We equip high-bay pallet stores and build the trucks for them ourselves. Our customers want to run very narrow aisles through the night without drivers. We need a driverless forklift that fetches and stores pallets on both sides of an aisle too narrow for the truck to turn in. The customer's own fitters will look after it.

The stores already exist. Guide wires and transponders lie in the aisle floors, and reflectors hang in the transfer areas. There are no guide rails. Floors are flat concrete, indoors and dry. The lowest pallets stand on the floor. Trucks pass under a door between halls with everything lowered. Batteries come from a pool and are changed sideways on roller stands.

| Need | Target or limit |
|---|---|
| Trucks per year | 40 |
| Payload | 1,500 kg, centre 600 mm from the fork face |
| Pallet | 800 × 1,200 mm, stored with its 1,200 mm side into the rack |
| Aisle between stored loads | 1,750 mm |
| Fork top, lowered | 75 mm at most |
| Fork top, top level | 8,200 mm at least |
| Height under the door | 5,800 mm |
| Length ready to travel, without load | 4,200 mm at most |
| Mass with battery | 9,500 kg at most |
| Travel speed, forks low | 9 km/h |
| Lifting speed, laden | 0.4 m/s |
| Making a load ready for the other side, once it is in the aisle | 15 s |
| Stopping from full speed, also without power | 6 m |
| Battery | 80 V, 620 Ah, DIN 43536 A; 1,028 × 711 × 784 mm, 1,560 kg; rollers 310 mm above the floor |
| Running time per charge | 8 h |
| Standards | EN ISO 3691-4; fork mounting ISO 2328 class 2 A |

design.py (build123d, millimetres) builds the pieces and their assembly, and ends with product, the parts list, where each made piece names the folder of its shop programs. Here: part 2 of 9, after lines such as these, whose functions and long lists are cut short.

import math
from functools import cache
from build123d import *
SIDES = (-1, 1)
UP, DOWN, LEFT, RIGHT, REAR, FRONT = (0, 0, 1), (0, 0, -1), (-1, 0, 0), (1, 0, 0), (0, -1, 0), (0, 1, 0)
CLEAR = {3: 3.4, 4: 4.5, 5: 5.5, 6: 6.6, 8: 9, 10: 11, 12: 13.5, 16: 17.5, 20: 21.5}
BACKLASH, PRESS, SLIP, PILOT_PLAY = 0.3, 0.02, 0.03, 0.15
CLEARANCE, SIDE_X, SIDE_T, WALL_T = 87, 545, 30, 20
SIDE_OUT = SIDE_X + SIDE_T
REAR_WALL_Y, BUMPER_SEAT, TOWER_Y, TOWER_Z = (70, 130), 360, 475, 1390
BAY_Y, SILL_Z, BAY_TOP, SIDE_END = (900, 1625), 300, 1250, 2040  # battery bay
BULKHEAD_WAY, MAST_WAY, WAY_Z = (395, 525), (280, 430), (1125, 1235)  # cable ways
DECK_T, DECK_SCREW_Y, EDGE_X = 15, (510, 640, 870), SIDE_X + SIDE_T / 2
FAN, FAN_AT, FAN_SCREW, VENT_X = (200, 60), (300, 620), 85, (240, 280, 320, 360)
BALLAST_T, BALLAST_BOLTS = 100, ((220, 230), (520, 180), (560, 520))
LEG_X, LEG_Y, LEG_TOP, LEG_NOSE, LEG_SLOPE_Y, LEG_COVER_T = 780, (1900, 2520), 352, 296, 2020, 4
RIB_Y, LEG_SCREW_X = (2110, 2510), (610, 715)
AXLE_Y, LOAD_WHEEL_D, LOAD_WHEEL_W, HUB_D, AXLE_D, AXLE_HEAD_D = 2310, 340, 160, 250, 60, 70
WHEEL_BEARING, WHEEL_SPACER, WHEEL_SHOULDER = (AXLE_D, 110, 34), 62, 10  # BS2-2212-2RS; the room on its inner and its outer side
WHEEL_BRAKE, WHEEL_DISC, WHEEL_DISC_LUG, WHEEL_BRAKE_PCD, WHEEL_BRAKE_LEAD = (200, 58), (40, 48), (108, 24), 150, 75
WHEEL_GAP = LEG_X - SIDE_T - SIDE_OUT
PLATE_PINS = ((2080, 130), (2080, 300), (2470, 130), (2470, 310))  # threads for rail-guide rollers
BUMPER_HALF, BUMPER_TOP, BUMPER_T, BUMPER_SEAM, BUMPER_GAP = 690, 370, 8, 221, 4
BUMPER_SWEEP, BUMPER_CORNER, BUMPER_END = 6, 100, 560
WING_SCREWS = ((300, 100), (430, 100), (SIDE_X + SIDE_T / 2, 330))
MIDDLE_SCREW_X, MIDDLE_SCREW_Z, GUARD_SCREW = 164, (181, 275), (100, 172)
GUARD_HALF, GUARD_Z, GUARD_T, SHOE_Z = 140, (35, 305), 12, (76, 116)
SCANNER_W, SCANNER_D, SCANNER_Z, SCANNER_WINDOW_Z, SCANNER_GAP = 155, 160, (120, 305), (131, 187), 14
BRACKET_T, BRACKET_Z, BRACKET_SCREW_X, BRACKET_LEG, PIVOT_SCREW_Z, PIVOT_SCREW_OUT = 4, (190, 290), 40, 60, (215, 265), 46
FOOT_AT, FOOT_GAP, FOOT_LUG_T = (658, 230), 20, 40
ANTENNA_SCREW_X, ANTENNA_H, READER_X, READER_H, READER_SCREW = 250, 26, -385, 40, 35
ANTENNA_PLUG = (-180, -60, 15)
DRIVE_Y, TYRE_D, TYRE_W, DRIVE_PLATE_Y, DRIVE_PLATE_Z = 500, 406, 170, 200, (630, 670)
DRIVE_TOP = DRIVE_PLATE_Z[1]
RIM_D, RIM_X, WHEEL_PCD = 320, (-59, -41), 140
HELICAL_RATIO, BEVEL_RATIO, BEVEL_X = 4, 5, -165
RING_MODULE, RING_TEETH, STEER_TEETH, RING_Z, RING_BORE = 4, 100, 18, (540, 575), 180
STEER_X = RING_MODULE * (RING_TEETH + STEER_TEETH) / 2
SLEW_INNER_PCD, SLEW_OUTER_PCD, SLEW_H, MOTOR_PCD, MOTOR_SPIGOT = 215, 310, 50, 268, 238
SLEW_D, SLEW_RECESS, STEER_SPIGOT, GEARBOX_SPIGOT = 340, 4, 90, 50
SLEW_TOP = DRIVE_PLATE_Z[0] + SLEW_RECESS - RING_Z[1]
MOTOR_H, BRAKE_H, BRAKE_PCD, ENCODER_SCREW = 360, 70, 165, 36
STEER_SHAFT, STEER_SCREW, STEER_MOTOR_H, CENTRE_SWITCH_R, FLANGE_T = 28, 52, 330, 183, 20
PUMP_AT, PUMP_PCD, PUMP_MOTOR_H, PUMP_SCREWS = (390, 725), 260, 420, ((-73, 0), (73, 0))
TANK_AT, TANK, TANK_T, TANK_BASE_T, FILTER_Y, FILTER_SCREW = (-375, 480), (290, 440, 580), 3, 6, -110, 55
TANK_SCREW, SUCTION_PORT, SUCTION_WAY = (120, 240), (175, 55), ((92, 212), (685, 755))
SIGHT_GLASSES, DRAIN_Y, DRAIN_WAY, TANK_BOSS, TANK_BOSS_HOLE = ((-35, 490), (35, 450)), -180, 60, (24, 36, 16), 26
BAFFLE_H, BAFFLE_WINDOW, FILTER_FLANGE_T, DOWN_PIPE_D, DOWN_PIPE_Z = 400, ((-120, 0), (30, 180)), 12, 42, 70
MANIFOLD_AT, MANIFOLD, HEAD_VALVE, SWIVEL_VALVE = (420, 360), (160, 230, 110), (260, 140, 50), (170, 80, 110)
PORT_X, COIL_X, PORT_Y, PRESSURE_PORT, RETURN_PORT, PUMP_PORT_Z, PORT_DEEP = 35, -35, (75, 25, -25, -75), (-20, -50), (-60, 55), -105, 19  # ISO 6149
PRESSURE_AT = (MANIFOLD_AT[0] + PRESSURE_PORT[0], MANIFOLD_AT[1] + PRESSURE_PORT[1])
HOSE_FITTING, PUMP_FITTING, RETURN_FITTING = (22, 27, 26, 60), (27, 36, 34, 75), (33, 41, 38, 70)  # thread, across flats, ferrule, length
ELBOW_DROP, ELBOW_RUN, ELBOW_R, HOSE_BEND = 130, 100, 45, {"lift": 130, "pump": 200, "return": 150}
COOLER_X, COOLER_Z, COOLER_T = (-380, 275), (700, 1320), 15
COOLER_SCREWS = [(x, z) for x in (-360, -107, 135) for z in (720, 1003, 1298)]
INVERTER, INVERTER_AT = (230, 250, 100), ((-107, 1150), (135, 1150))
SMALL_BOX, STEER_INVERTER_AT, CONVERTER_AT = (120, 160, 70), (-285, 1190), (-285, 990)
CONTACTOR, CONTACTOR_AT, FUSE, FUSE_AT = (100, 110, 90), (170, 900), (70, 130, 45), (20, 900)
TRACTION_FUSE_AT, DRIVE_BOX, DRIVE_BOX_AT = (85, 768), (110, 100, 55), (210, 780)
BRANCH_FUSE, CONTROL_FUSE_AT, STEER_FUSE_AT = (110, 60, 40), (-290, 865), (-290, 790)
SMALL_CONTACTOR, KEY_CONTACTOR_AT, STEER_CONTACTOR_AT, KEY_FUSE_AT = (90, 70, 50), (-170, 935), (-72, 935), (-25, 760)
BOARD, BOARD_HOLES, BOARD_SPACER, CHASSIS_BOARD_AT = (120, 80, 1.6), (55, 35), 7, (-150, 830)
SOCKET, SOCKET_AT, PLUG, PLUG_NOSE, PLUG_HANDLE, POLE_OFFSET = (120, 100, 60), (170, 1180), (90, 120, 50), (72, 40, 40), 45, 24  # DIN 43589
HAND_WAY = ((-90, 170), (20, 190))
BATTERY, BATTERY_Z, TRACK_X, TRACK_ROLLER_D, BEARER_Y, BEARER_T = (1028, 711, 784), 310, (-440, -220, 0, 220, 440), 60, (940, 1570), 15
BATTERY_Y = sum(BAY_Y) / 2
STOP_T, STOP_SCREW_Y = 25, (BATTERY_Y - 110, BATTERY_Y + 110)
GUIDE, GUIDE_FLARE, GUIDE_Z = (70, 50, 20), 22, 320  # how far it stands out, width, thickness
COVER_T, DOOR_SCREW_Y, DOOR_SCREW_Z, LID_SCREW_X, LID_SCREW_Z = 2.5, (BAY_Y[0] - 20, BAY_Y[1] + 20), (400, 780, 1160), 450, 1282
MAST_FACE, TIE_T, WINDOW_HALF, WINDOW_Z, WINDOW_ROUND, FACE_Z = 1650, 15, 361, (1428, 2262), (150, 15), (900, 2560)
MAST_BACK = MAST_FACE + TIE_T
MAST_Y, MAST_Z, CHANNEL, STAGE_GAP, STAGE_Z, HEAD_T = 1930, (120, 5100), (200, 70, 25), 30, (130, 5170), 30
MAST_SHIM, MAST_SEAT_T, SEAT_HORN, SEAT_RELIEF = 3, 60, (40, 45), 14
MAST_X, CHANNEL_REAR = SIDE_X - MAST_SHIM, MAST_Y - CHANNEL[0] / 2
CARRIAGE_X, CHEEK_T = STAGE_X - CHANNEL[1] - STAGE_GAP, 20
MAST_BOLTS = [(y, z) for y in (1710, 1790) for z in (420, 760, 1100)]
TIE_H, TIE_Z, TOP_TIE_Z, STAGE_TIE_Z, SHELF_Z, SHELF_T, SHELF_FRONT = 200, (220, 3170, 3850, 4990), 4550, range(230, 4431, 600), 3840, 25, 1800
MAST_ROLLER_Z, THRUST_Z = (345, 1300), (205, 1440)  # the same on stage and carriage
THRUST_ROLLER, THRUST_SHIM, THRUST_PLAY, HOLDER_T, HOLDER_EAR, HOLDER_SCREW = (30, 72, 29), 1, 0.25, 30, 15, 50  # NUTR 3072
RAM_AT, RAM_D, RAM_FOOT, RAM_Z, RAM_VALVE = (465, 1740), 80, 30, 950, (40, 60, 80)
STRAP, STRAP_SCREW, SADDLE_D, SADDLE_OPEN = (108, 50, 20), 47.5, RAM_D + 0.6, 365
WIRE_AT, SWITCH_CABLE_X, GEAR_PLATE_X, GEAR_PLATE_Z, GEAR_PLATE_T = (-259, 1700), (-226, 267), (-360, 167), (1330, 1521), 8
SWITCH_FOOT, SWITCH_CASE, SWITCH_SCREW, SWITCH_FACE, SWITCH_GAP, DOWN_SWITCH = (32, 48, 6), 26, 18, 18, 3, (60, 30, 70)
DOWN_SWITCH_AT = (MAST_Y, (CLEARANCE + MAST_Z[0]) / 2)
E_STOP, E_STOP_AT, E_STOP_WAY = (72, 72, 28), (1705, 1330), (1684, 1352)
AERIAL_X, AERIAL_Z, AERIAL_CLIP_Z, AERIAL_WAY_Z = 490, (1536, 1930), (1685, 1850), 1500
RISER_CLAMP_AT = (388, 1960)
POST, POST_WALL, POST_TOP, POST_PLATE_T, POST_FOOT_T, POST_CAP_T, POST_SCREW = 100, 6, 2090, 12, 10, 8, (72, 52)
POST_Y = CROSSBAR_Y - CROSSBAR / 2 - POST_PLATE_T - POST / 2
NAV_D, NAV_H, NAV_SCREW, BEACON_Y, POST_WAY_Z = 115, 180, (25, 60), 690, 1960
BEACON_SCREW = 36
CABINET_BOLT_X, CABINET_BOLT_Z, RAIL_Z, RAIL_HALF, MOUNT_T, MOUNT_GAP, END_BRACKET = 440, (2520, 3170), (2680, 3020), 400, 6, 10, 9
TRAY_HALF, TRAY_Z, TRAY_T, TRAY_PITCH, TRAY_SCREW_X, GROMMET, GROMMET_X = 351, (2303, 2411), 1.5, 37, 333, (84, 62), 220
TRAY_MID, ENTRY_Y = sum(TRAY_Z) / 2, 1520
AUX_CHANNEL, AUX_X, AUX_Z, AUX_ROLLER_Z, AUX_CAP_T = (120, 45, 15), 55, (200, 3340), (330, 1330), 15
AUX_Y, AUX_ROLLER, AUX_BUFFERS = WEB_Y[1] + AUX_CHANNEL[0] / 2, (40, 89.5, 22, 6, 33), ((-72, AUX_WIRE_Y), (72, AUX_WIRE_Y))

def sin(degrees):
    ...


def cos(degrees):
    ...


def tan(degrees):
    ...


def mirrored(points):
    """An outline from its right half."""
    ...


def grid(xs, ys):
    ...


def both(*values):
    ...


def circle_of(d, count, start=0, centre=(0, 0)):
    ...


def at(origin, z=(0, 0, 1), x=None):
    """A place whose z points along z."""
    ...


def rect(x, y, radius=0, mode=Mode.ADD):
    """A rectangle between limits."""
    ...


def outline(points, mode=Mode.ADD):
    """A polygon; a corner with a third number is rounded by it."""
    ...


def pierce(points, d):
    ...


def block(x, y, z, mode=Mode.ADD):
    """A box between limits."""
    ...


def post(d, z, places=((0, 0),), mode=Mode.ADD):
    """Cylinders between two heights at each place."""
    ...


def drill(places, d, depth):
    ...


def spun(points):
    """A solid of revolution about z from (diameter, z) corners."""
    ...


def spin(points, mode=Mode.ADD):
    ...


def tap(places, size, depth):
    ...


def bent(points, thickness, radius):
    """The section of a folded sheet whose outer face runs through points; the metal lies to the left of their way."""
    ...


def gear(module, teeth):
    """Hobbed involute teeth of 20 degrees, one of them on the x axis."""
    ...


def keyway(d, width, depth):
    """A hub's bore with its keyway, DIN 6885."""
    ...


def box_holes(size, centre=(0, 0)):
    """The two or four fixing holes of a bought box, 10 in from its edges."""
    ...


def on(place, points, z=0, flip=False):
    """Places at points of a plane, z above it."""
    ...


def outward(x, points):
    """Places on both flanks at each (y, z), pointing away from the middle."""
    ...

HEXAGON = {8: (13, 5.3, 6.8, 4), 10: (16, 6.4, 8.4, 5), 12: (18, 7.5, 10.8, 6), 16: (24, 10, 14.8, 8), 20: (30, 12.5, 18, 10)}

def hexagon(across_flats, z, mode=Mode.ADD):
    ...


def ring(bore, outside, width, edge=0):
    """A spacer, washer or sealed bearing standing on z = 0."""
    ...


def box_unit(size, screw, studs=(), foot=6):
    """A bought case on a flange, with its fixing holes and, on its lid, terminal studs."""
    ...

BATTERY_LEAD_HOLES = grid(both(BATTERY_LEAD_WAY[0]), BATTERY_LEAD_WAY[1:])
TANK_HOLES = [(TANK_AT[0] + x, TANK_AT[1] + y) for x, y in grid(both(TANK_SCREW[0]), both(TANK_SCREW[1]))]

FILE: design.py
def make_drive_plate():
    """Its bores and its recess centre the traction motor, the slewing ring and the steering motor on one another."""
    axis = (0, DRIVE_Y)
    with BuildPart() as plate:
        with BuildSketch():
            outline(mirrored([(SIDE_X - 50, DRIVE_PLATE_Y), (SIDE_X, DRIVE_PLATE_Y + 50), (SIDE_X, BAY_Y[0] - WALL_T)]))
            pierce([axis], MOTOR_SPIGOT + PILOT_PLAY)
            pierce([(STEER_X, DRIVE_Y)], STEER_SPIGOT + SLIP)
            pierce([PUMP_AT], 190)
            pierce([PRESSURE_AT], 70)
            pierce([(TANK_AT[0], TANK_AT[1] + DRAIN_Y)], DRAIN_WAY)
            rect(*SUCTION_WAY, 30, Mode.SUBTRACT)
            pierce(circle_of(SLEW_OUTER_PCD, 8, 22.5, axis), CLEAR[12])
            pierce([(0, DRIVE_Y - CENTRE_SWITCH_R)], 18)
            pierce([*circle_of(MOTOR_PCD, 4, 45, axis), *circle_of(PUMP_PCD, 4, 45, PUMP_AT), *circle_of(2 * STEER_SCREW * 2**0.5, 4, 45, (STEER_X, DRIVE_Y))], 10)
            pierce([*box_holes(MANIFOLD, MANIFOLD_AT), *TANK_HOLES], 8)
        extrude(amount=DRIVE_TOP - DRIVE_PLATE_Z[0])
        post(SLEW_D + PILOT_PLAY, (0, SLEW_RECESS), [axis], Mode.SUBTRACT)
    return plate.part


def make_ballast():
    with BuildPart() as plate:
        with BuildSketch():
            rect((REAR_WALL_Y[1] + 15, 620), (CLEARANCE + 13, 600), 20)
            pierce(BALLAST_BOLTS, 20)
        extrude(amount=BALLAST_T)
    return plate.part


FAN_HOLES = grid(both(FAN_SCREW), both(FAN_SCREW))


def fan():
    width, deep = FAN
    with BuildPart() as unit:
        with BuildSketch():
            RectangleRounded(width, width, 12)
            pierce([(0, 0)], width - 12)
            Circle(38)
            with PolarLocations(width / 3, 7):
                Rectangle(width / 3 - 4, 6)
            pierce(FAN_HOLES, CLEAR[5])
        extrude(amount=deep)
    return unit.part


def make_deck():
    with BuildPart() as plate:
        with BuildSketch():
            rect((-SIDE_OUT + 3, SIDE_OUT - 3), (TOWER_Y, BAY_Y[0]), 8)
            pierce(grid(both(EDGE_X), DECK_SCREW_Y), CLEAR[12])
            pierce([(0, POST_Y)], 60)
            pierce([(0, BEACON_Y)], 13)
            pierce(grid(both(BEACON_SCREW), [BEACON_Y]), 4)
            pierce([(x, POST_Y + y) for x, y in grid(both(POST_SCREW[0]), both(POST_SCREW[1]))], 10)
            with Locations(*grid(both(*VENT_X), FAN_AT[1:])):
                SlotOverall(180, 24, rotation=90, mode=Mode.SUBTRACT)  # vents over the fans
            pierce([(middle + x, FAN_AT[1] + y) for middle in both(FAN_AT[0]) for x, y in FAN_HOLES], 5)
        extrude(amount=DECK_T)
    return plate.part


def wheel_plate(corners, bore, brake=False):
    axle = (AXLE_Y, LOAD_WHEEL_D / 2)
    with BuildPart() as plate:
        with BuildSketch():
            outline(corners)
            pierce([axle], bore)
            pierce(PLATE_PINS, 8)
            if brake:
                pierce(circle_of(WHEEL_BRAKE_PCD, 4, 45, axle), CLEAR[10])
                pierce([(AXLE_Y, axle[1] + WHEEL_BRAKE_LEAD)], 14)
        extrude(amount=SIDE_T)
    return plate.part


def make_inner_wheel_plate():
    return wheel_plate([(SIDE_END, CLEARANCE), (LEG_Y[1], CLEARANCE), (LEG_Y[1], LEG_TOP), (SIDE_END, LEG_TOP)], AXLE_D, brake=True)


def make_outer_wheel_plate():
    return wheel_plate([(LEG_Y[0], CLEARANCE), (LEG_Y[1], CLEARANCE), (LEG_Y[1], LEG_TOP), (LEG_SLOPE_Y + 3, LEG_TOP), (LEG_Y[0], LEG_NOSE - 2)], AXLE_HEAD_D)


def make_leg_rib():
    with BuildPart() as rib:
        with BuildSketch():
            rect((-WHEEL_GAP / 2, WHEEL_GAP / 2), (CLEARANCE, LEG_TOP))
        extrude(amount=WALL_T)
        tap([at((x, LEG_TOP, WALL_T / 2), FRONT) for x in both((LEG_SCREW_X[1] - LEG_SCREW_X[0]) / 2)], 8, 16)
    return rib.part


def make_leg_end():
    with BuildPart() as plate:
        with BuildSketch():
            rect((-WHEEL_GAP / 2, WHEEL_GAP / 2), (CLEARANCE, LEG_NOSE - 3))
        extrude(amount=WALL_T)
    return plate.part


def make_leg_cover():
    """Drawn upside down, its top face on z = 0, x from the middle of the wheel's gap."""
    with BuildPart() as cover:
        with BuildSketch(Plane.YZ):
            bent([(LEG_Y[0], LEG_TOP - LEG_NOSE), (LEG_SLOPE_Y, 0), (LEG_Y[1], 0)], LEG_COVER_T, LEG_COVER_T)
        extrude(amount=WHEEL_GAP / 2 + SIDE_T, both=True)
        block((-WHEEL_GAP, -WHEEL_GAP / 2 + 1), (0, 3000), (-1, 100), Mode.SUBTRACT)
        post(CLEAR[8], (0, LEG_COVER_T), grid(both((LEG_SCREW_X[1] - LEG_SCREW_X[0]) / 2), RIB_Y), Mode.SUBTRACT)
    return cover.part


def make_right_leg_cover():
    return mirror(make_leg_cover(), Plane.YZ)


def load_rim():
    """Its inner face on z = 0, where a slotted recess takes the brake."""
    _, seat, width = WHEEL_BEARING
    gap, lip, recess = (WHEEL_GAP - LOAD_WHEEL_W) / 2, seat - 12, WHEEL_BRAKE[0] + 4
    floor, inner, outer = WHEEL_SPACER - 1 - gap, WHEEL_SPACER + width - gap, WHEEL_GAP - WHEEL_SHOULDER - width - gap
    with BuildPart() as hub:
        spin([(recess, 0), (HUB_D, 0), (HUB_D, LOAD_WHEEL_W), (seat + 2, LOAD_WHEEL_W), (seat - PRESS, LOAD_WHEEL_W - 1),
              (seat - PRESS, outer), (lip, outer), (lip, inner), (seat - PRESS, inner), (seat - PRESS, floor), (recess, floor)])
        with PolarLocations(0, 4):
            block((recess / 2 - 5, WHEEL_DISC_LUG[0] + 1), both(WHEEL_DISC_LUG[1] / 2 + 0.1), (0, floor), Mode.SUBTRACT)
    return hub.part


def wheel_brake():
    """Magnet, springs, armature and counter plate; it is screwed to the inner wheel plate."""
    (d, length), (near, far) = WHEEL_BRAKE, WHEEL_DISC
    with BuildPart() as body:
        spin([(74, 0), (d, 0), (d, near - 0.2), (130, near - 0.2), (130, far + 0.2), (d, far + 0.2), (d, length), (74, length)])
        post(10, (0, 20), circle_of(WHEEL_BRAKE_PCD, 4, 45), Mode.SUBTRACT)
    return body.part


def wheel_brake_disc():
    """Its lugs stand in the hub's slots."""
    with BuildPart() as disc:
        with BuildSketch(Plane.XY.offset(WHEEL_DISC[0])):
            Circle(WHEEL_BRAKE[0] / 2)
            with PolarLocations(WHEEL_DISC_LUG[0] - 10, 4):
                Rectangle(20, WHEEL_DISC_LUG[1])
            pierce([(0, 0)], 132)
        extrude(amount=WHEEL_DISC[1] - WHEEL_DISC[0])
    return disc.part


def load_tyre():
    with BuildPart() as tyre:
        spin([(HUB_D, 0), (LOAD_WHEEL_D - 50, 0), (LOAD_WHEEL_D, 8), (LOAD_WHEEL_D, LOAD_WHEEL_W - 8), (LOAD_WHEEL_D - 50, LOAD_WHEEL_W), (HUB_D, LOAD_WHEEL_W)])
    return tyre.part


def make_axle():
    """Its tip on z = 0; the head bears on the outer bearing, and a screw in the tip draws the stack against the inner plate."""
    head = SIDE_T + WHEEL_GAP - WHEEL_SHOULDER - 1
    length = LEG_X - SIDE_X - 1
    with BuildPart() as axle:
        spin([(0, 0), (AXLE_D - 3, 0), (AXLE_D - SLIP, 1.5), (AXLE_D - SLIP, head), (AXLE_HEAD_D - SLIP, head), (AXLE_HEAD_D - SLIP, length - 1), (AXLE_HEAD_D - 2, length), (0, length)])
        tap([at((0, 0, 0), DOWN)], 16, 32)
    return axle.part


def make_wheel_spacer():
    return ring(AXLE_D + 0.4, 72, WHEEL_SPACER, 0.5)


def make_wheel_sleeve():
    return ring(AXLE_D + 0.4, 72, WHEEL_GAP - WHEEL_SPACER - WHEEL_SHOULDER - 2 * WHEEL_BEARING[2], 0.5)


def make_axle_washer():
    return ring(CLEAR[16], 80, 8)


def make_mast_seat():
    """The mast stands on it, and its horn draws the mast's foot back to the wall."""
    front, (long, high) = MAST_Y + CHANNEL[0] / 2, SEAT_HORN
    with BuildPart() as seat:
        with BuildSketch():
            outline([(MAST_FACE, CLEARANCE), (front + long, CLEARANCE), (front + long, MAST_Z[0] + high, 6), (front + 12, MAST_Z[0] + high), (front + 0.5, MAST_Z[0] + 20),
                     (front + 0.5, MAST_Z[0]), (MAST_FACE, MAST_Z[0])])
            pierce([(front, MAST_Z[0])], SEAT_RELIEF)
        extrude(amount=MAST_SEAT_T)
        tap(on(Pos(), box_holes(DOWN_SWITCH, DOWN_SWITCH_AT), 0, True), 4, 12)
    return seat.part


def make_mast_shim():
    """Chosen to fill the gap between cheek and side plate."""
    ys, zs = zip(*MAST_BOLTS)
    with BuildPart() as shim:
        with BuildSketch():
            rect((min(ys) - 40, max(ys) + 40), (min(zs) - 40, max(zs) + 40), 6)
            pierce(MAST_BOLTS, CLEAR[20])
        extrude(amount=MAST_SHIM)
    return shim.part


# ---------------------------------------------------------------- bumper
WING_START = BUMPER_SEAM + BUMPER_GAP / 2
WING_BACK = (BUMPER_HALF - WING_START) * tan(BUMPER_SWEEP)


def make_wing():
    """Its long face on z = 0, x from the seam outward, y the height about its middle."""
    run, side = (BUMPER_HALF - WING_START) / cos(BUMPER_SWEEP), BUMPER_END - WING_BACK
    with BuildPart() as wing:
        with BuildSketch(Plane.XZ):
            bent([(0, 0), (run, 0), (run + side * sin(BUMPER_SWEEP), side * cos(BUMPER_SWEEP))], BUMPER_T, BUMPER_CORNER)
        extrude(amount=(BUMPER_TOP - CLEARANCE) / 2, both=True)
    return wing.part


def make_wing_deck():
    inner, front = BUMPER_HALF - BUMPER_T, BUMPER_T / cos(BUMPER_SWEEP)
    with BuildPart() as plate:
        with BuildSketch():
            outline([(WING_START, front), (inner, front + (inner - WING_START) * tan(BUMPER_SWEEP), BUMPER_CORNER + 0.3), (inner, BUMPER_END), (SIDE_OUT + 2, BUMPER_END),
                     (SIDE_OUT + 2, TOWER_Y - 2), (SIDE_X + 1, TOWER_Y - 2), (SIDE_X + 1, REAR_WALL_Y[1], 10), (WING_START, REAR_WALL_Y[1])])
            pierce(WING_SCREWS, CLEAR[12])
        extrude(amount=BUMPER_TOP - BUMPER_SEAT)
    return plate.part


def make_middle_plate():
    half, slot = BUMPER_SEAM - BUMPER_GAP / 2, SCANNER_W / 2 + 2.5
    with BuildPart() as plate:
        with BuildSketch():
            outline([(-half, CLEARANCE), (half, CLEARANCE), (half, BUMPER_TOP), (slot, BUMPER_TOP), (slot, SHOE_Z[1]), (-slot, SHOE_Z[1]), (-slot, BUMPER_TOP), (-half, BUMPER_TOP)])
            pierce(grid(both(MIDDLE_SCREW_X), MIDDLE_SCREW_Z), CLEAR[10])
            pierce(grid(both(GUARD_SCREW[0]), [GUARD_SCREW[1]]), 8)
        extrude(amount=BUMPER_T)
    return plate.part


def make_bumper_spacer():
    return ring(CLEAR[10], 28, REAR_WALL_Y[0] - BUMPER_T, 0.5)


def make_guard():
    slot = SCANNER_W / 2 + 2.5
    with BuildPart() as plate:
        with BuildSketch():
            outline([(-GUARD_HALF, GUARD_Z[0], 50), (GUARD_HALF, GUARD_Z[0], 50), (GUARD_HALF, GUARD_Z[1], 10), (slot, GUARD_Z[1]), (slot, SHOE_Z[1]), (-slot, SHOE_Z[1]),
                     (-slot, GUARD_Z[1]), (-GUARD_HALF, GUARD_Z[1], 10)])
            pierce(grid(both(GUARD_SCREW[0]), [GUARD_SCREW[1]]), CLEAR[8])
        extrude(amount=GUARD_T)
    return plate.part


def make_guard_shoe():
    half = SCANNER_W / 2
    with BuildPart() as shoe:
        with BuildSketch():
            outline([(-half, 0), (-half, -105, 60), (half, -105, 60), (half, 0)])
        extrude(amount=SHOE_Z[1] - SHOE_Z[0])
    return shoe.part


def make_scanner_bracket():
    half = SCANNER_W / 2 + BRACKET_T
    with BuildPart() as bracket:
        with BuildSketch(Plane.XZ.offset(-BRACKET_Z[1])):
            bent([(-half, BRACKET_LEG), (-half, 0), (half, 0), (half, BRACKET_LEG)], BRACKET_T, BRACKET_T)
        extrude(amount=BRACKET_Z[1] - BRACKET_Z[0])
        post(CLEAR[8], (0, BRACKET_T), grid(both(BRACKET_SCREW_X), [sum(BRACKET_Z) / 2]), Mode.SUBTRACT)
        drill(outward(half, grid(PIVOT_SCREW_Z, [PIVOT_SCREW_OUT])), CLEAR[6], BRACKET_T)
    return bracket.part


def scanner():
    """Safety scanner, hung head down; y is the height and z points away from the wall."""
    half, nose = SCANNER_W / 2, SCANNER_GAP + SCANNER_D
    with BuildPart() as unit:
        for (low, high), front, radius in (((SCANNER_WINDOW_Z[1], SCANNER_Z[1]), nose, 45), ((SCANNER_Z[0], SCANNER_WINDOW_Z[0]), nose, 70), (SCANNER_WINDOW_Z, SCANNER_GAP + 30, 2)):
            with BuildSketch(Plane.XZ.offset(-high)):
                outline([(-half, SCANNER_GAP), (half, SCANNER_GAP), (half, front, radius), (-half, front, radius)])
            extrude(amount=high - low)
        drill(outward(half, grid(PIVOT_SCREW_Z, [PIVOT_SCREW_OUT])), 6, 12)
    return unit.part


def scanner_window():
    with BuildPart() as window:
        with Locations(at((0, 0, SCANNER_GAP + SCANNER_D - 66), FRONT)):
            spin([(0, SCANNER_WINDOW_Z[0]), (126, SCANNER_WINDOW_Z[0]), (104, SCANNER_WINDOW_Z[1]), (0, SCANNER_WINDOW_Z[1])])
    return window.part


def scanner_plate():
    """The yellow front round the status display."""
    with BuildPart() as plate:
        with BuildSketch(Plane.XY.offset(SCANNER_GAP + SCANNER_D)):
            rect((-44, 44), (244, 292), 8)
        extrude(amount=2)
    return plate.part


def scanner_display():
    with BuildPart() as glass:
        with BuildSketch(Plane.XY.offset(SCANNER_GAP + SCANNER_D + 2)):
            rect((-32, 30), (255, 281), 3)
        extrude(amount=0.5)
    return glass.part


def scanner_plug():
    with BuildPart() as plug:
        with BuildSketch(Plane.XZ.offset(-BUMPER_TOP + 2)):
            outline([(-70, SCANNER_GAP), (70, SCANNER_GAP), (70, 95, 40), (-70, 95, 40)])
        extrude(amount=BUMPER_TOP - 2 - SCANNER_Z[1])
    return plug.part


def make_foot_lug():
    with BuildPart() as lug:
        with BuildSketch():
            outline([(SIDE_OUT - FOOT_AT[0], -40), (22, -40, 15), (22, 40, 15), (SIDE_OUT - FOOT_AT[0], 40)])
            pierce([(0, 0)], 20)
        extrude(amount=FOOT_LUG_T)
    return lug.part


FOOT_THREAD = (CLEARANCE + FOOT_LUG_T + 3 - FOOT_GAP, 36)


def foot_blank():
    top, low = FOOT_THREAD
    return spun([(0, 0), (40, 0), (44, 2), (44, 8), (20, 16), (20, low - 6), (16.4, low - 6), (16.4, low), (20, low), (20, top - 2), (16, top), (0, top)])


def make_foot():
    """Anti-tip foot, set clear of the floor with a tommy bar."""
    with BuildPart() as foot:
        add(foot_blank())
        drill([at((10, 0, 22), RIGHT)], 5.5, 21)
    return foot.part


def under_unit(length, width, height, screw_x, screw):
    with BuildPart() as unit:
        with BuildSketch():
            RectangleRounded(length, width, 8)
        extrude(amount=height)
        chamfer(unit.edges().group_by(Axis.Z)[-1], 3)
        post(CLEAR[screw], (0, height), grid(both(screw_x), [0]), Mode.SUBTRACT)
    return unit.part


def wire_antenna():
    with BuildPart() as unit:
        add(under_unit(540, 50, ANTENNA_H, ANTENNA_SCREW_X, 8))
        with Locations(at(ANTENNA_PLUG, FRONT)):
            post(15, (0, 40))
    return unit.part


# ---------------------------------------------------------------- drive unit, about the steering axis
AXLE = at((0, 0, TYRE_D / 2), RIGHT)


def gearbox_housing():
    with BuildPart() as housing:
        with BuildSketch(Plane.XY.offset(425)):
            Circle(128)
            with Locations((BEVEL_X, 0)):
                Circle(148)
            rect((BEVEL_X, 0), (-128, 128))
        extrude(amount=RING_Z[0] - 425)
        post(RING_BORE - PILOT_PLAY, (RING_Z[0], RING_Z[0] + GEARBOX_SPIGOT))  # centres ring gear and slewing ring
        block((-245, -100), (-72, 72), (300, 425))
        with Locations(AXLE):
            spin([(0, -262), (180, -262), (290, -235), (290, -100), (150, -100), (150, -78), (0, -78)])
            spin([(0, -248), (90, -248), (90, -216), (262, -216), (262, -115), (110, -115), (110, -88), (90, -88), (90, -78), (0, -78)], Mode.SUBTRACT)
        post(272, (445, 508), [(BEVEL_X, 0)], Mode.SUBTRACT)
        post(85, (445, RING_Z[0] + GEARBOX_SPIGOT), mode=Mode.SUBTRACT)
        post(85, (300, 445), [(BEVEL_X, 0)], Mode.SUBTRACT)
        post(12, (512, RING_Z[0]), circle_of(SLEW_INNER_PCD, 8, 22.5), Mode.SUBTRACT)
    return housing.part


def gearbox_input():
    """Helical pinion on its pitch circle, with the keyed socket for the motor."""
    pitch = -2 * BEVEL_X / (1 + HELICAL_RATIO) - 0.5
    with BuildPart() as shaft:
        spin([(0, 458), (pitch, 458), (pitch, 505), (54, 505), (54, 520), (44.9, 520), (44.9, 560), (56, 560), (56, 640), (39, 640), (35.1, 637), (35.1, 585), (0, 585)])
        block((0, 21), (-5, 5), (585, 640), Mode.SUBTRACT)
    return shaft.part


def gearbox_bevel_shaft():
    """Helical wheel and spiral bevel pinion, on their pitch surfaces."""
    pitch, axle = -2 * BEVEL_X * HELICAL_RATIO / (1 + HELICAL_RATIO) - 0.5, TYRE_D / 2
    with BuildPart() as shaft:
        spin([(0, axle + 85), (170 / BEVEL_RATIO, axle + 85), (240 / BEVEL_RATIO, axle + 120), (54, axle + 127), (54, 345), (44.9, 345), (44.9, 440), (60, 440), (60, 462),
              (pitch, 462), (pitch, 502), (0, 502)])
    return shaft.part


def gearbox_output():
    """Wheel shaft along z, with its crown wheel and hub flange."""
    cone = lambda d: (d, BEVEL_X + d / 2 / BEVEL_RATIO + 0.8)
    with BuildPart() as shaft:
        spin([(0, -244), (49.9, -244), (49.9, -218), (60, -218), (60, -138), (170, -138), cone(170), cone(240), (240, -122), (76, -122), (76, -115.2), (59.9, -115.2), (59.9, -76),
              (180, -76), (180, RIM_X[0]), (90, RIM_X[0]), (90, RIM_X[1] - 4), (0, RIM_X[1] - 4)])
        post(16, (-76, RIM_X[0]), circle_of(WHEEL_PCD, 5), Mode.SUBTRACT)
    return shaft.part


def drive_rim():
    half = TYRE_W / 2
    with BuildPart() as rim:
        spin([(90.1, RIM_X[0]), (RIM_D - 36, RIM_X[0]), (RIM_D - 30, -half), (RIM_D, -half), (RIM_D, half), (RIM_D - 24, half), (RIM_D - 40, RIM_X[1]), (90.1, RIM_X[1])])
        post(CLEAR[16], RIM_X, circle_of(WHEEL_PCD, 5), Mode.SUBTRACT)
    return rim.part


def drive_tyre():
    half = TYRE_W / 2
    with BuildPart() as tyre:
        spin([(RIM_D, -half), (TYRE_D - 40, -half), (TYRE_D, 10 - half), (TYRE_D, half - 10), (TYRE_D - 40, half), (RIM_D, half)])
    return tyre.part


def make_ring_gear():
    with BuildPart() as wheel:
        with BuildSketch():
            gear(RING_MODULE, RING_TEETH)
            pierce([(0, 0)], RING_BORE)
            pierce(circle_of(SLEW_INNER_PCD, 8, 22.5), CLEAR[12])
        extrude(amount=RING_Z[1] - RING_Z[0])
        tap([Pos(0, -CENTRE_SWITCH_R, RING_Z[1] - RING_Z[0])], 10, 19)  # for the bolt whose head the centre switch sees
    return wheel.part


def slewing_ring(outer):
    race, top = [(260, 5), (260, 20), (272, 27), (260, 34), (260, SLEW_H)], SLEW_TOP
    with BuildPart() as body:
        if outer:
            spin([(SLEW_D, top), (SLEW_D, 5), *[(d + 0.2, z) for d, z in race], (260.2, top)])
            post(12, (5, top), circle_of(SLEW_OUTER_PCD, 8, 22.5), Mode.SUBTRACT)
        else:
            spin([(RING_BORE, SLEW_H), (RING_BORE, 0), (260, 0), *race[1:]])
            post(CLEAR[12], (0, SLEW_H), circle_of(SLEW_INNER_PCD, 8, 22.5), Mode.SUBTRACT)
    return body.part


def motor_case(d, height, flange, pcd, spigot, shaft, rotor):
    """An upright induction motor on its flange, with cooling slots in the upper shield and a terminal block toward the bulkhead."""
    with BuildPart() as case:
        spin([(shaft + 0.1, -10), (spigot, -10), (spigot, 0), (flange, 0), (flange, FLANGE_T), (d, FLANGE_T), (d, height - 90), (d + 10, height - 85), (d + 10, height - 12), (d - 14, height),
              (shaft + 0.1, height), (shaft + 0.1, height - 30), (rotor + 1, height - 30), (rotor + 1, 35), (shaft + 0.1, 35)])
        with Locations((0, 0, height - 48)):
            with PolarLocations(d / 2 + 2, 16, 11.25):
                Box(14, 14, 52, mode=Mode.SUBTRACT)
        post(CLEAR[10], (0, FLANGE_T), circle_of(pcd, 4, 45), Mode.SUBTRACT)
        block((-55, 55), (d / 2 - 15, d / 2 + 25), (height - 150, height - 100))
    return case.part


def traction_stator():
    with BuildPart() as case:
        add(motor_case(230, MOTOR_H, 288, MOTOR_PCD, MOTOR_SPIGOT, 35, 140))
        post(8, (MOTOR_H - 20, MOTOR_H), circle_of(BRAKE_PCD, 3, 90), Mode.SUBTRACT)
    return case.part


def traction_rotor():
    top = MOTOR_H + BRAKE_H
    with BuildPart() as rotor:
        spin([(0, -82), (35, -82), (35, 35.2), (46, 35.2), (46, 70), (140, 70), (140, MOTOR_H - 70), (46, MOTOR_H - 70), (46, MOTOR_H - 30.2), (35, MOTOR_H - 30.2), (35, MOTOR_H + 2),
              (28, MOTOR_H + 2), (28, MOTOR_H + 30), (10, MOTOR_H + 30), (10, top + 20), (0, top + 20)])
        block((0, 20.5), (-5, 5), (-78, -35))
        block((0, 17), (-4, 4), (MOTOR_H + 6, MOTOR_H + 28))
    return rotor.part


def brake_body():
    with BuildPart() as body:
        spin([(40, 0), (190, 0), (190, BRAKE_H - 4), (182, BRAKE_H), (40, BRAKE_H), (40, 24.2), (144, 24.2), (144, 9.8), (40, 9.8)])
        post(CLEAR[8], (0, BRAKE_H), circle_of(BRAKE_PCD, 3, 90), Mode.SUBTRACT)
        post(4, (BRAKE_H - 12, BRAKE_H), grid(both(ENCODER_SCREW), [0]), Mode.SUBTRACT)
    return body.part


def brake_disc():
    with BuildPart() as disc:
        with BuildSketch(Plane.XY.offset(10)):
            Circle(70)
            keyway(28, 8, 3.3)
        extrude(amount=14)
    return disc.part


def encoder():
    with BuildPart() as unit:
        with BuildSketch():
            SlotCenterToCenter(2 * ENCODER_SCREW, 16)
            pierce(grid(both(ENCODER_SCREW), [0]), CLEAR[4])
        extrude(amount=3)
        post(58, (0, 40))
        post(10.4, (0, 24), mode=Mode.SUBTRACT)
    return unit.part


STEER_DROP = DRIVE_TOP - RING_Z[0]


def steering_motor():
    """Motor and 40:1 planetary gearbox in one case."""
    with BuildPart() as case:
        block((-65, 65), (-65, 65), (0, FLANGE_T))
        spin([(0, -85), (78, -85), (78, -12), (STEER_SPIGOT, -12), (STEER_SPIGOT, 0), (112, 0), (112, 130), (124, 130), (124, STEER_MOTOR_H - 8), (108, STEER_MOTOR_H), (0, STEER_MOTOR_H)])
        spin([(0, -85), (35.1, -85), (35.1, 30), (91, 30), (91, 60), (10.2, 60), (10.2, STEER_MOTOR_H), (0, STEER_MOTOR_H)], Mode.SUBTRACT)
        for z in (150, 170, 280, 300):
            spin([(116, z), (130, z), (130, z + 9), (116, z + 9)], Mode.SUBTRACT)
        post(CLEAR[10], (0, FLANGE_T), grid(both(STEER_SCREW), both(STEER_SCREW)), Mode.SUBTRACT)
        post(4, (STEER_MOTOR_H - 12, STEER_MOTOR_H), grid(both(ENCODER_SCREW), [0]), Mode.SUBTRACT)
    return case.part


def steering_shaft():
    seat = RING_Z[1] - DRIVE_TOP
    with BuildPart() as shaft:
        spin([(8, 1 - STEER_DROP), (STEER_SHAFT, 1 - STEER_DROP), (STEER_SHAFT, seat), (35, seat), (35, 30.2), (90, 30.2), (90, 59.8), (10, 59.8), (10, STEER_MOTOR_H + 20), (0, STEER_MOTOR_H + 20),
              (0, 24 - STEER_DROP), (8, 24 - STEER_DROP)])
        block((10, STEER_SHAFT / 2 + 3), (-4, 4), (3 - STEER_DROP, seat - 2))
    return shaft.part


def make_steering_pinion():
    with BuildPart() as pinion:
        with BuildSketch():
            gear(RING_MODULE, STEER_TEETH)
            keyway(STEER_SHAFT, 8, 3.3)
        extrude(amount=RING_Z[1] - RING_Z[0])
    return pinion.part


def make_pinion_washer():
    return ring(CLEAR[8], 42, 4)


SWITCH_TIP = RING_Z[1] + HEXAGON[10][1] + 2.6 - DRIVE_TOP


def proximity_switch():
    with BuildPart() as switch:
        post(18, (SWITCH_TIP, 12))
        post(16, (12, 25))
    return switch.part

# ---------------------------------------------------------------- hydraulics and power
def pump_motor():
    with BuildPart() as case:
        add(motor_case(226, PUMP_MOTOR_H, 280, PUMP_PCD, 186, 30, 150))
        post(12, (-10, 15), PUMP_SCREWS, Mode.SUBTRACT)
    return case.part


def pump_rotor():
    with BuildPart() as rotor:
        spin([(0, -10), (30, -10), (30, 35), (44, 35), (44, 70), (150, 70), (150, PUMP_MOTOR_H - 70), (44, PUMP_MOTOR_H - 70), (44, PUMP_MOTOR_H - 30), (30, PUMP_MOTOR_H - 30),
              (30, PUMP_MOTOR_H - 4), (0, PUMP_MOTOR_H - 4)])
        hexagon(20.1, (-10, 22), Mode.SUBTRACT)
    return rotor.part


PUMP_OUTLET = at((-60, PUMP_AT[0] - PRESSURE_AT[0], PUMP_PORT_Z), LEFT)


def gear_pump():
    with BuildPart() as pump:
        post(176, (-30, -10))
        hexagon(20, (-10, 20))  # spline
        post(CLEAR[12], (-30, -10), PUMP_SCREWS, Mode.SUBTRACT)
        with BuildSketch(Plane.XY.offset(-170)):
            RectangleRounded(120, 130, 35)
        extrude(amount=140)
        drill([PUMP_OUTLET], PUMP_FITTING[0], PORT_DEEP)
    return pump.part


def make_tank_base():
    with BuildPart() as plate:
        with BuildSketch():
            RectangleRounded(TANK[0] + 20, 2 * TANK_SCREW[1] + 30, 10)
            pierce(grid(both(TANK_SCREW[0]), both(TANK_SCREW[1])), CLEAR[8])
            pierce([(0, DRAIN_Y)], TANK_BOSS_HOLE)
        extrude(amount=TANK_BASE_T)
    return plate.part


def make_tank_shell():
    """Lid and one end, drawn upside down."""
    half = TANK[1] / 2
    with BuildPart() as shell:
        with BuildSketch(Plane.YZ):
            bent([(-half, 0), (half, 0), (half, TANK[2])], TANK_T, TANK_T)
        extrude(amount=TANK[0] / 2 - TANK_T, both=True)
        post(84, (0, TANK_T), [(0, FILTER_Y)], Mode.SUBTRACT)
    return shell.part


def make_tank_side():
    with BuildPart() as plate:
        with BuildSketch():
            outline([(-TANK[1] / 2, 0), (TANK[1] / 2, 0), (TANK[1] / 2, TANK[2], 2 * TANK_T), (-TANK[1] / 2, TANK[2])])
        extrude(amount=TANK_T)
    return plate.part


def make_tank_port_side():
    with BuildPart() as plate:
        add(make_tank_side())
        post(48, (0, TANK_T), [SUCTION_PORT], Mode.SUBTRACT)
    return plate.part


def make_tank_end():
    with BuildPart() as plate:
        with BuildSketch():
            rect(both(TANK[0] / 2 - TANK_T), (0, TANK[2] - TANK_T))
            pierce(SIGHT_GLASSES, TANK_BOSS_HOLE)
        extrude(amount=TANK_T)
    return plate.part


def make_tank_baffle():
    """Its window lies under the lowest oil level, on the side away from the suction port."""
    half = TANK[0] / 2 - TANK_T
    with BuildPart() as plate:
        with BuildSketch():
            outline(mirrored([(half - 30, 0), (half, 30), (half, BAFFLE_H)]))
            rect(*BAFFLE_WINDOW, 15, Mode.SUBTRACT)
        extrude(amount=TANK_T)
    return plate.part


def make_filter_flange():
    with BuildPart() as flange:
        with BuildSketch():
            Circle(75)
            pierce([(0, 0)], 84)
            pierce(grid(both(FILTER_SCREW), [0]), 8)
        extrude(amount=FILTER_FLANGE_T)
    return flange.part


def return_filter():
    """Its down pipe ends under the lowest oil level."""
    with BuildPart() as unit:
        spin([(0, -200), (80, -200), (80, 0), (136, 0), (136, 10), (92, 10), (92, 60), (50, 66), (50, 85), (0, 85)])
        with Locations((0, 0, DOWN_PIPE_Z - TANK[2] - FILTER_FLANGE_T)):
            add(ring(DOWN_PIPE_D - 4, DOWN_PIPE_D, TANK[2] - DOWN_PIPE_Z))
        post(CLEAR[8], (0, 10), grid(both(FILTER_SCREW), [0]), Mode.SUBTRACT)
    return unit.part


def make_suction_port():
    with BuildPart() as port:
        spin([(38, -3), (47.6, -3), (47.6, 0), (64, 0), (64, 8), (50, 8), (50, 25), (38, 25)])
    return port.part


def sight_glass():
    with BuildPart() as glass:
        post(TANK_BOSS[0], (-12, 0))
        hexagon(30, (0, 8))
        post(19, (6, 8), mode=Mode.SUBTRACT)
    return glass.part


def drain_plug():
    """DIN 908."""
    with BuildPart() as plug:
        spin([(0, -14), (TANK_BOSS[0], -14), (TANK_BOSS[0], 0), (29, 0), (29, 4), (0, 4)])
        hexagon(12, (-3.5, 4), Mode.SUBTRACT)
    return plug.part


def hose_fitting(size):
    """Stud, swivel nut and crimped ferrule; the port's face is z = 0."""
    stud, flats, ferrule, length = size
    with BuildPart() as body:
        spin([(0, 3 - PORT_DEEP), (stud, 3 - PORT_DEEP), (stud, 32), (ferrule, 32), (ferrule, length), (0, length)])
        hexagon(flats, (0, 9))
        hexagon(flats, (12, 28))
    return body.part


def pump_elbow():
    """A long stud reaches through the drive plate, and the elbow's swivel nut is tightened below it."""
    stud, flats, ferrule, _ = PUMP_FITTING
    knee = ELBOW_DROP - ELBOW_R
    with BuildPart() as elbow:
        post(stud, (3 - PORT_DEEP, 53))
        hexagon(flats, (0, 50))
        hexagon(flats, (53, 73))
        post(22, (73, knee))
        with BuildSketch(Plane.XY.offset(knee)):
            Circle(11)
        revolve(axis=Axis((ELBOW_R, 0, knee), FRONT), revolution_arc=90)
        with Locations(at((0, 0, ELBOW_DROP), RIGHT)):
            spin([(0, ELBOW_R), (22, ELBOW_R), (22, ELBOW_R + 12), (ferrule, ELBOW_R + 12), (ferrule, ELBOW_RUN), (0, ELBOW_RUN)])
    return elbow.part


def valve_block(size, coils, holes=()):
    """A manifold with its solenoid cartridges on top."""
    length, width, height = size
    with BuildPart() as unit:
        block((-length / 2, length / 2), (-width / 2, width / 2), (0, height))
        with Locations(*coils):
            spin([(0, height), (38, height), (38, height + 48), (28, height + 48), (28, height + 60), (8, height + 60), (8, height + 66), (0, height + 66)])
        post(CLEAR[8], (0, height), holes or box_holes(size), Mode.SUBTRACT)
    return unit.part


HOSE_PORTS = on(Pos(), grid([PORT_X], PORT_Y), MANIFOLD[2])
PRESSURE_INLET, RETURN_OUTLET = at((*PRESSURE_PORT, 0), DOWN, FRONT), at((-MANIFOLD[0] / 2, *RETURN_PORT), LEFT)
MANIFOLD_PORTS = [*[(port, HOSE_FITTING[0]) for port in HOSE_PORTS], (PRESSURE_INLET, PUMP_FITTING[0]), (RETURN_OUTLET, RETURN_FITTING[0])]


def lift_manifold():
    """The pump feeds it from below; the hoses to cylinders and head leave on top, and the return on its left."""
    with BuildPart() as unit:
        add(valve_block(MANIFOLD, grid([COIL_X], PORT_Y)))
        for port, size in MANIFOLD_PORTS:
            drill([port], size, PORT_DEEP)
    return unit.part


def make_cooling_plate():
    with BuildPart() as plate:
        with BuildSketch():
            rect(COOLER_X, COOLER_Z, 10)
            pierce(COOLER_SCREWS, CLEAR[10])
            pierce([*[p for spot in INVERTER_AT for p in box_holes(INVERTER, spot)], *box_holes(SMALL_BOX, STEER_INVERTER_AT), *box_holes(SMALL_BOX, CONVERTER_AT),
                    *box_holes(CONTACTOR, CONTACTOR_AT), *box_holes(FUSE, FUSE_AT), *box_holes(BRANCH_FUSE, CONTROL_FUSE_AT), *box_holes(BRANCH_FUSE, STEER_FUSE_AT),
                    *box_holes(FUSE, TRACTION_FUSE_AT), *box_holes(DRIVE_BOX, DRIVE_BOX_AT), *box_holes(SMALL_CONTACTOR, KEY_CONTACTOR_AT),
                    *box_holes(SMALL_CONTACTOR, STEER_CONTACTOR_AT), *box_holes(BRANCH_FUSE, KEY_FUSE_AT)], 6)
            pierce(board_holes(CHASSIS_BOARD_AT), 3)
        extrude(amount=COOLER_T)
    return plate.part


def board_holes(centre=(0, 0), turned=False):
    return [(centre[0] + x, centre[1] + y) for x, y in grid(both(BOARD_HOLES[turned]), both(BOARD_HOLES[not turned]))]


def make_io_board():
    with BuildPart() as board:
        with BuildSketch():
            Rectangle(*BOARD[:2])
            pierce(board_holes(), 3.2)
        extrude(amount=BOARD[2])
    return board.part


# ---------------------------------------------------------------- battery
def battery_tray():
    x, y, z = BATTERY[0] / 2, BATTERY[1] / 2, BATTERY[2]
    with BuildPart() as tray:
        block((-x, x), (-y, y), (0, z))
        block((8 - x, x - 8), (8 - y, y - 8), (10, z), Mode.SUBTRACT)
        drill(outward(x, grid(both(220), [z - 35])), 35, 8)
    return tray.part


CELL = ((BATTERY[0] - 16) / 5, (BATTERY[1] - 16) / 8, 690)


def battery_cells():
    """Forty cells, linked row by row, each with its filling cap."""
    xs, ys, top = [(k - 2) * CELL[0] for k in range(5)], [(k - 3.5) * CELL[1] for k in range(8)], 10 + CELL[2]
    with BuildPart() as cells:
        block((-2.5 * CELL[0], 2.5 * CELL[0]), (-4 * CELL[1], 4 * CELL[1]), (10, top - 10))
        with Locations(*grid(xs, ys)):
            block((2 - CELL[0] / 2, CELL[0] / 2 - 2), (2 - CELL[1] / 2, CELL[1] / 2 - 2), (top - 10, top))
        post(36, (top, top + 22), grid(xs, ys))
        with BuildSketch(Plane.XY.offset(top)):
            with Locations(*grid([x + CELL[0] / 2 for x in xs[:-1]], ys)):
                SlotCenterToCenter(CELL[0] - 120, 30)
            with Locations(*[((-1) ** k * (xs[-1] + 60), y + CELL[1] / 2) for k, y in enumerate(ys[:-1])]):
                SlotCenterToCenter(CELL[1], 30, rotation=90)
            with Locations(*grid([xs[0] - 60], (ys[0], ys[-1]))):
                Circle(15)
        extrude(amount=18)
    return cells.part


PLUG_FACE = at((0, -SOCKET[1] / 2, SOCKET[2] / 2), REAR)


def plug_nose(play):
    """The section that the halves share; its one cut corner keys the poles."""
    x, y = PLUG_NOSE[0] / 2 - play, PLUG_NOSE[1] / 2 - play
    with BuildSketch() as section:
        outline([(-x, -y), (x, -y), (x, y - 6), (x - 6, y), (-x, y)])
        pierce(grid(both(POLE_OFFSET), [0]), 16 + play / 4)
    return section.sketch


def battery_socket():
    """The truck's half of the connector, with its two contact pins."""
    with BuildPart() as socket:
        add(box_unit(SOCKET, 6))
        extrude(PLUG_FACE * plug_nose(0), amount=-PLUG_NOSE[2], mode=Mode.SUBTRACT)
    return socket.part


def battery_plug():
    """The battery's half, which also fits the charger; it is pulled by its handle along z."""
    width, length, thick = PLUG
    with BuildPart() as plug:
        with BuildSketch():
            RectangleRounded(width, thick, 8)
        extrude(amount=length)
        extrude(plug_nose(0.2), amount=0.5 - PLUG_NOSE[2])
        with BuildSketch(Plane.YZ):
            rect((0, thick / 2 + PLUG_HANDLE), (2, length - 2), 16)
            rect((thick / 2, thick / 2 + PLUG_HANDLE - 12), (12, length - 12), 8, Mode.SUBTRACT)
        extrude(amount=10, both=True)
    return plug.part


def make_bearer():
    spindle = BATTERY_Z - TRACK_ROLLER_D / 2
    with BuildPart() as bar:
        with BuildSketch():
            rect((-SIDE_X, SIDE_X), (CLEARANCE + WALL_T, SILL_Z - 3))
            with Locations(*grid(TRACK_X, [spindle + 30.2])):
                SlotCenterToCenter(60, 20.4, rotation=90, mode=Mode.SUBTRACT)
            pierce(BATTERY_LEAD_HOLES, 25)
        extrude(amount=BEARER_T)
    return bar.part


def track_roller():
    length = BEARER_Y[1] + BEARER_T - BEARER_Y[0]
    with BuildPart() as roller:
        post(20, (0, length))
        post(TRACK_ROLLER_D, (BEARER_T + 0.5, length - BEARER_T - 0.5))
    return roller.part


def make_battery_stop():
    reach = EDGE_X - BATTERY[0] / 2 - 1
    with BuildPart() as bar:
        with BuildSketch():
            rect((-reach, SIDE_T / 2 - 1), (-150, 150), 5)
            pierce([(0, y - BATTERY_Y) for y in STOP_SCREW_Y], CLEAR[12])
        extrude(amount=STOP_T)
    return bar.part


def make_battery_guide():
    """Leads the battery into its bay; x from the side plate outward, y from the opening's edge."""
    out, width, thickness = GUIDE
    with BuildPart() as guide:
        with BuildSketch():
            outline([(0, 0), (out, GUIDE_FLARE, 8), (out, width, 8), (0, width)])
        extrude(amount=thickness)
    return guide.part


def make_battery_door():
    with BuildPart() as door:
        with BuildSketch():
            rect((DOOR_SCREW_Y[0] - 20, DOOR_SCREW_Y[1] + 20), (SILL_Z - 40, BAY_TOP), 12)
            pierce(grid(DOOR_SCREW_Y, DOOR_SCREW_Z), CLEAR[8])
            for side, y in zip(SIDES, BAY_Y):
                rect((y - side * 5, y + side * GUIDE[1]), (GUIDE_Z - 6, GUIDE_Z + GUIDE[2] + 6), mode=Mode.SUBTRACT)
            with Locations(*grid([BATTERY_Y + 40 * k for k in range(-5, 6)], [1160])):
                SlotOverall(90, 10, rotation=90, mode=Mode.SUBTRACT)  # gas vents
        extrude(amount=COVER_T)
    return door.part


def make_battery_lid():
    with BuildPart() as lid:
        with BuildSketch(Plane.YZ):
            bent([(BAY_Y[0], 55), (BAY_Y[0], 0), (BAY_Y[1] + WALL_T, 0)], COVER_T, COVER_T)
        extrude(amount=SIDE_OUT + COVER_T, both=True)
        post(CLEAR[8], (0, COVER_T), grid(both(LID_SCREW_X + 30), [BAY_Y[1] + WALL_T / 2]), Mode.SUBTRACT)
        drill([at((x, BAY_Y[0] + COVER_T, LID_SCREW_Z - BAY_TOP), FRONT) for x in both(LID_SCREW_X)], CLEAR[8], COVER_T)
        with BuildSketch():
            rect(HAND_WAY[0], [BAY_Y[0] + y for y in HAND_WAY[1]], 25)  # lets a hand pull the plug, and gas out
        extrude(amount=COVER_T, mode=Mode.SUBTRACT)
    return lid.part


# ---------------------------------------------------------------- mast
def channel(size, length):
    """A rolled channel along z, its back on y = 0."""
    width, height, wall = size
    with BuildPart() as bar:
        with BuildSketch():
            rect((-width / 2, width / 2), (0, height))
            rect((wall - width / 2, width / 2 - wall), (wall, height), mode=Mode.SUBTRACT)
        extrude(amount=length)
    return bar.part


def make_mast_channel():
    return channel(CHANNEL, MAST_Z[1] - MAST_Z[0])


def stopped_channel(size, z, stop_z, screw):
    """A channel with a hole for the screw of its lower stop in each flange, so that it serves on either side."""
    with BuildPart() as bar:
        add(channel(size, z[1] - z[0]))
        drill(outward(size[0] / 2, [((size[1] + size[2]) / 2, stop_z - z[0])]), CLEAR[screw], size[2])
    return bar.part


STOP_H = 36
CARRIAGE_STOP_Z = THRUST_Z[0] - THRUST_ROLLER[1] / 2 - STOP_H / 2
ARM_STOP_Z = AUX_ROLLER_Z[0] - AUX_ROLLER[1] / 2 - STOP_H / 2
HOLDER_HOLES = [z + v for z in THRUST_Z for v in both(HOLDER_SCREW)]


def make_stage_channel():
    with BuildPart() as bar:
        add(stopped_channel(CHANNEL, STAGE_Z, CARRIAGE_STOP_Z, 12))
        drill([at((0, 0, z - STAGE_Z[0]), REAR) for z in HOLDER_HOLES], 10, CHANNEL[2])
    return bar.part


def stop_block(size, screw):
    """Fills the channel under the lowest roller."""
    half = size[0] / 2 - size[2]
    with BuildPart() as stop:
        with BuildSketch():
            rect((0.5 - half, half), (size[2] + 1, size[1] - 1))
        extrude(amount=STOP_H)
        tap([at((half, (size[1] + size[2]) / 2, STOP_H / 2), RIGHT)], screw, 30)
    return stop.part


def make_carriage_stop():
    return stop_block(CHANNEL, 12)


def make_cheek():
    """Flat bar along z; x is the truck's y."""
    with BuildPart() as bar:
        block((MAST_BACK, CHANNEL_REAR), (-CHEEK_T / 2, CHEEK_T / 2), MAST_Z)
        drill([at((y, CHEEK_T / 2, z), FRONT) for y, z in MAST_BOLTS], 20, CHEEK_T)
        drill([at((y, CHEEK_T / 2, z), FRONT) for y, z in box_holes(E_STOP, E_STOP_AT)], 5, CHEEK_T)
        drill([at((E_STOP_WAY[0], CHEEK_T / 2, E_STOP_WAY[1]), FRONT)], 11, CHEEK_T)
    return bar.part


def make_window_plate():
    (low, high), (big, small) = WINDOW_Z, WINDOW_ROUND
    with BuildPart() as plate:
        with BuildSketch():
            rect((-MAST_X, MAST_X), FACE_Z)
            outline([(-WINDOW_HALF, low, big), (WINDOW_HALF, low, big), (WINDOW_HALF, high, small), (-WINDOW_HALF, high, small)], Mode.SUBTRACT)
            for side in SIDES:
                rect([side * x for x in MAST_WAY], WAY_Z, 20, Mode.SUBTRACT)
            with Locations(*grid(both(GROMMET_X), [TRAY_MID])):
                RectangleRounded(GROMMET[0] + 2, GROMMET[1] + 2, 17, mode=Mode.SUBTRACT)
            pierce(grid(both(CABINET_BOLT_X), CABINET_BOLT_Z[:1]), 10)
            pierce([*grid(both(TRAY_SCREW_X), [TRAY_MID]), *grid([AERIAL_X + 26], AERIAL_CLIP_Z)], 6)
            pierce([(AERIAL_X, AERIAL_WAY_Z)], 11)
            pierce([RISER_CLAMP_AT], CLEAR[8])
        extrude(amount=TIE_T)
    return plate.part


def make_tie():
    with BuildPart() as plate:
        with BuildSketch():
            Rectangle(2 * MAST_X, TIE_H)
            pierce(grid(both(CABINET_BOLT_X), [0]), 10)
            pierce([(x, z - TIE_Z[0]) for x, z in BATTERY_LEAD_HOLES], 25)
        extrude(amount=TIE_T)
    return plate.part


def make_top_tie():
    with BuildPart() as plate:
        with BuildSketch():
            RectangleRounded(2 * SIDE_OUT, TIE_H, 10)
        extrude(amount=TIE_T)
    return plate.part


def make_ram_foot():
    rear, out = MAST_BACK - RAM_AT[1], MAST_X - CHEEK_T - RAM_AT[0]
    with BuildPart() as plate:
        with BuildSketch():
            outline([(-55, rear), (out, rear), (out, 55), (-55, 55, 30)])
            pierce([(0, 0)], CLEAR[16])
        extrude(amount=RAM_FOOT)
    return plate.part


def saddle_rib():
    """A rib between the cheeks with an open saddle for each cylinder."""
    half = MAST_X - CHEEK_T
    with BuildPart() as rib:
        with BuildSketch():
            outline(mirrored([(half, MAST_BACK), (half, RAM_AT[1]), (SADDLE_OPEN, RAM_AT[1], 8), (SADDLE_OPEN, SHELF_FRONT, 8)]))
            pierce(grid(both(RAM_AT[0]), RAM_AT[1:]), SADDLE_D)
            pierce([WIRE_AT], 14)
        extrude(amount=SHELF_T)
        tap([at((x + v, RAM_AT[1], SHELF_T / 2), FRONT) for x in both(RAM_AT[0]) for v in both(STRAP_SCREW)], 6, 17)
    return rib.part
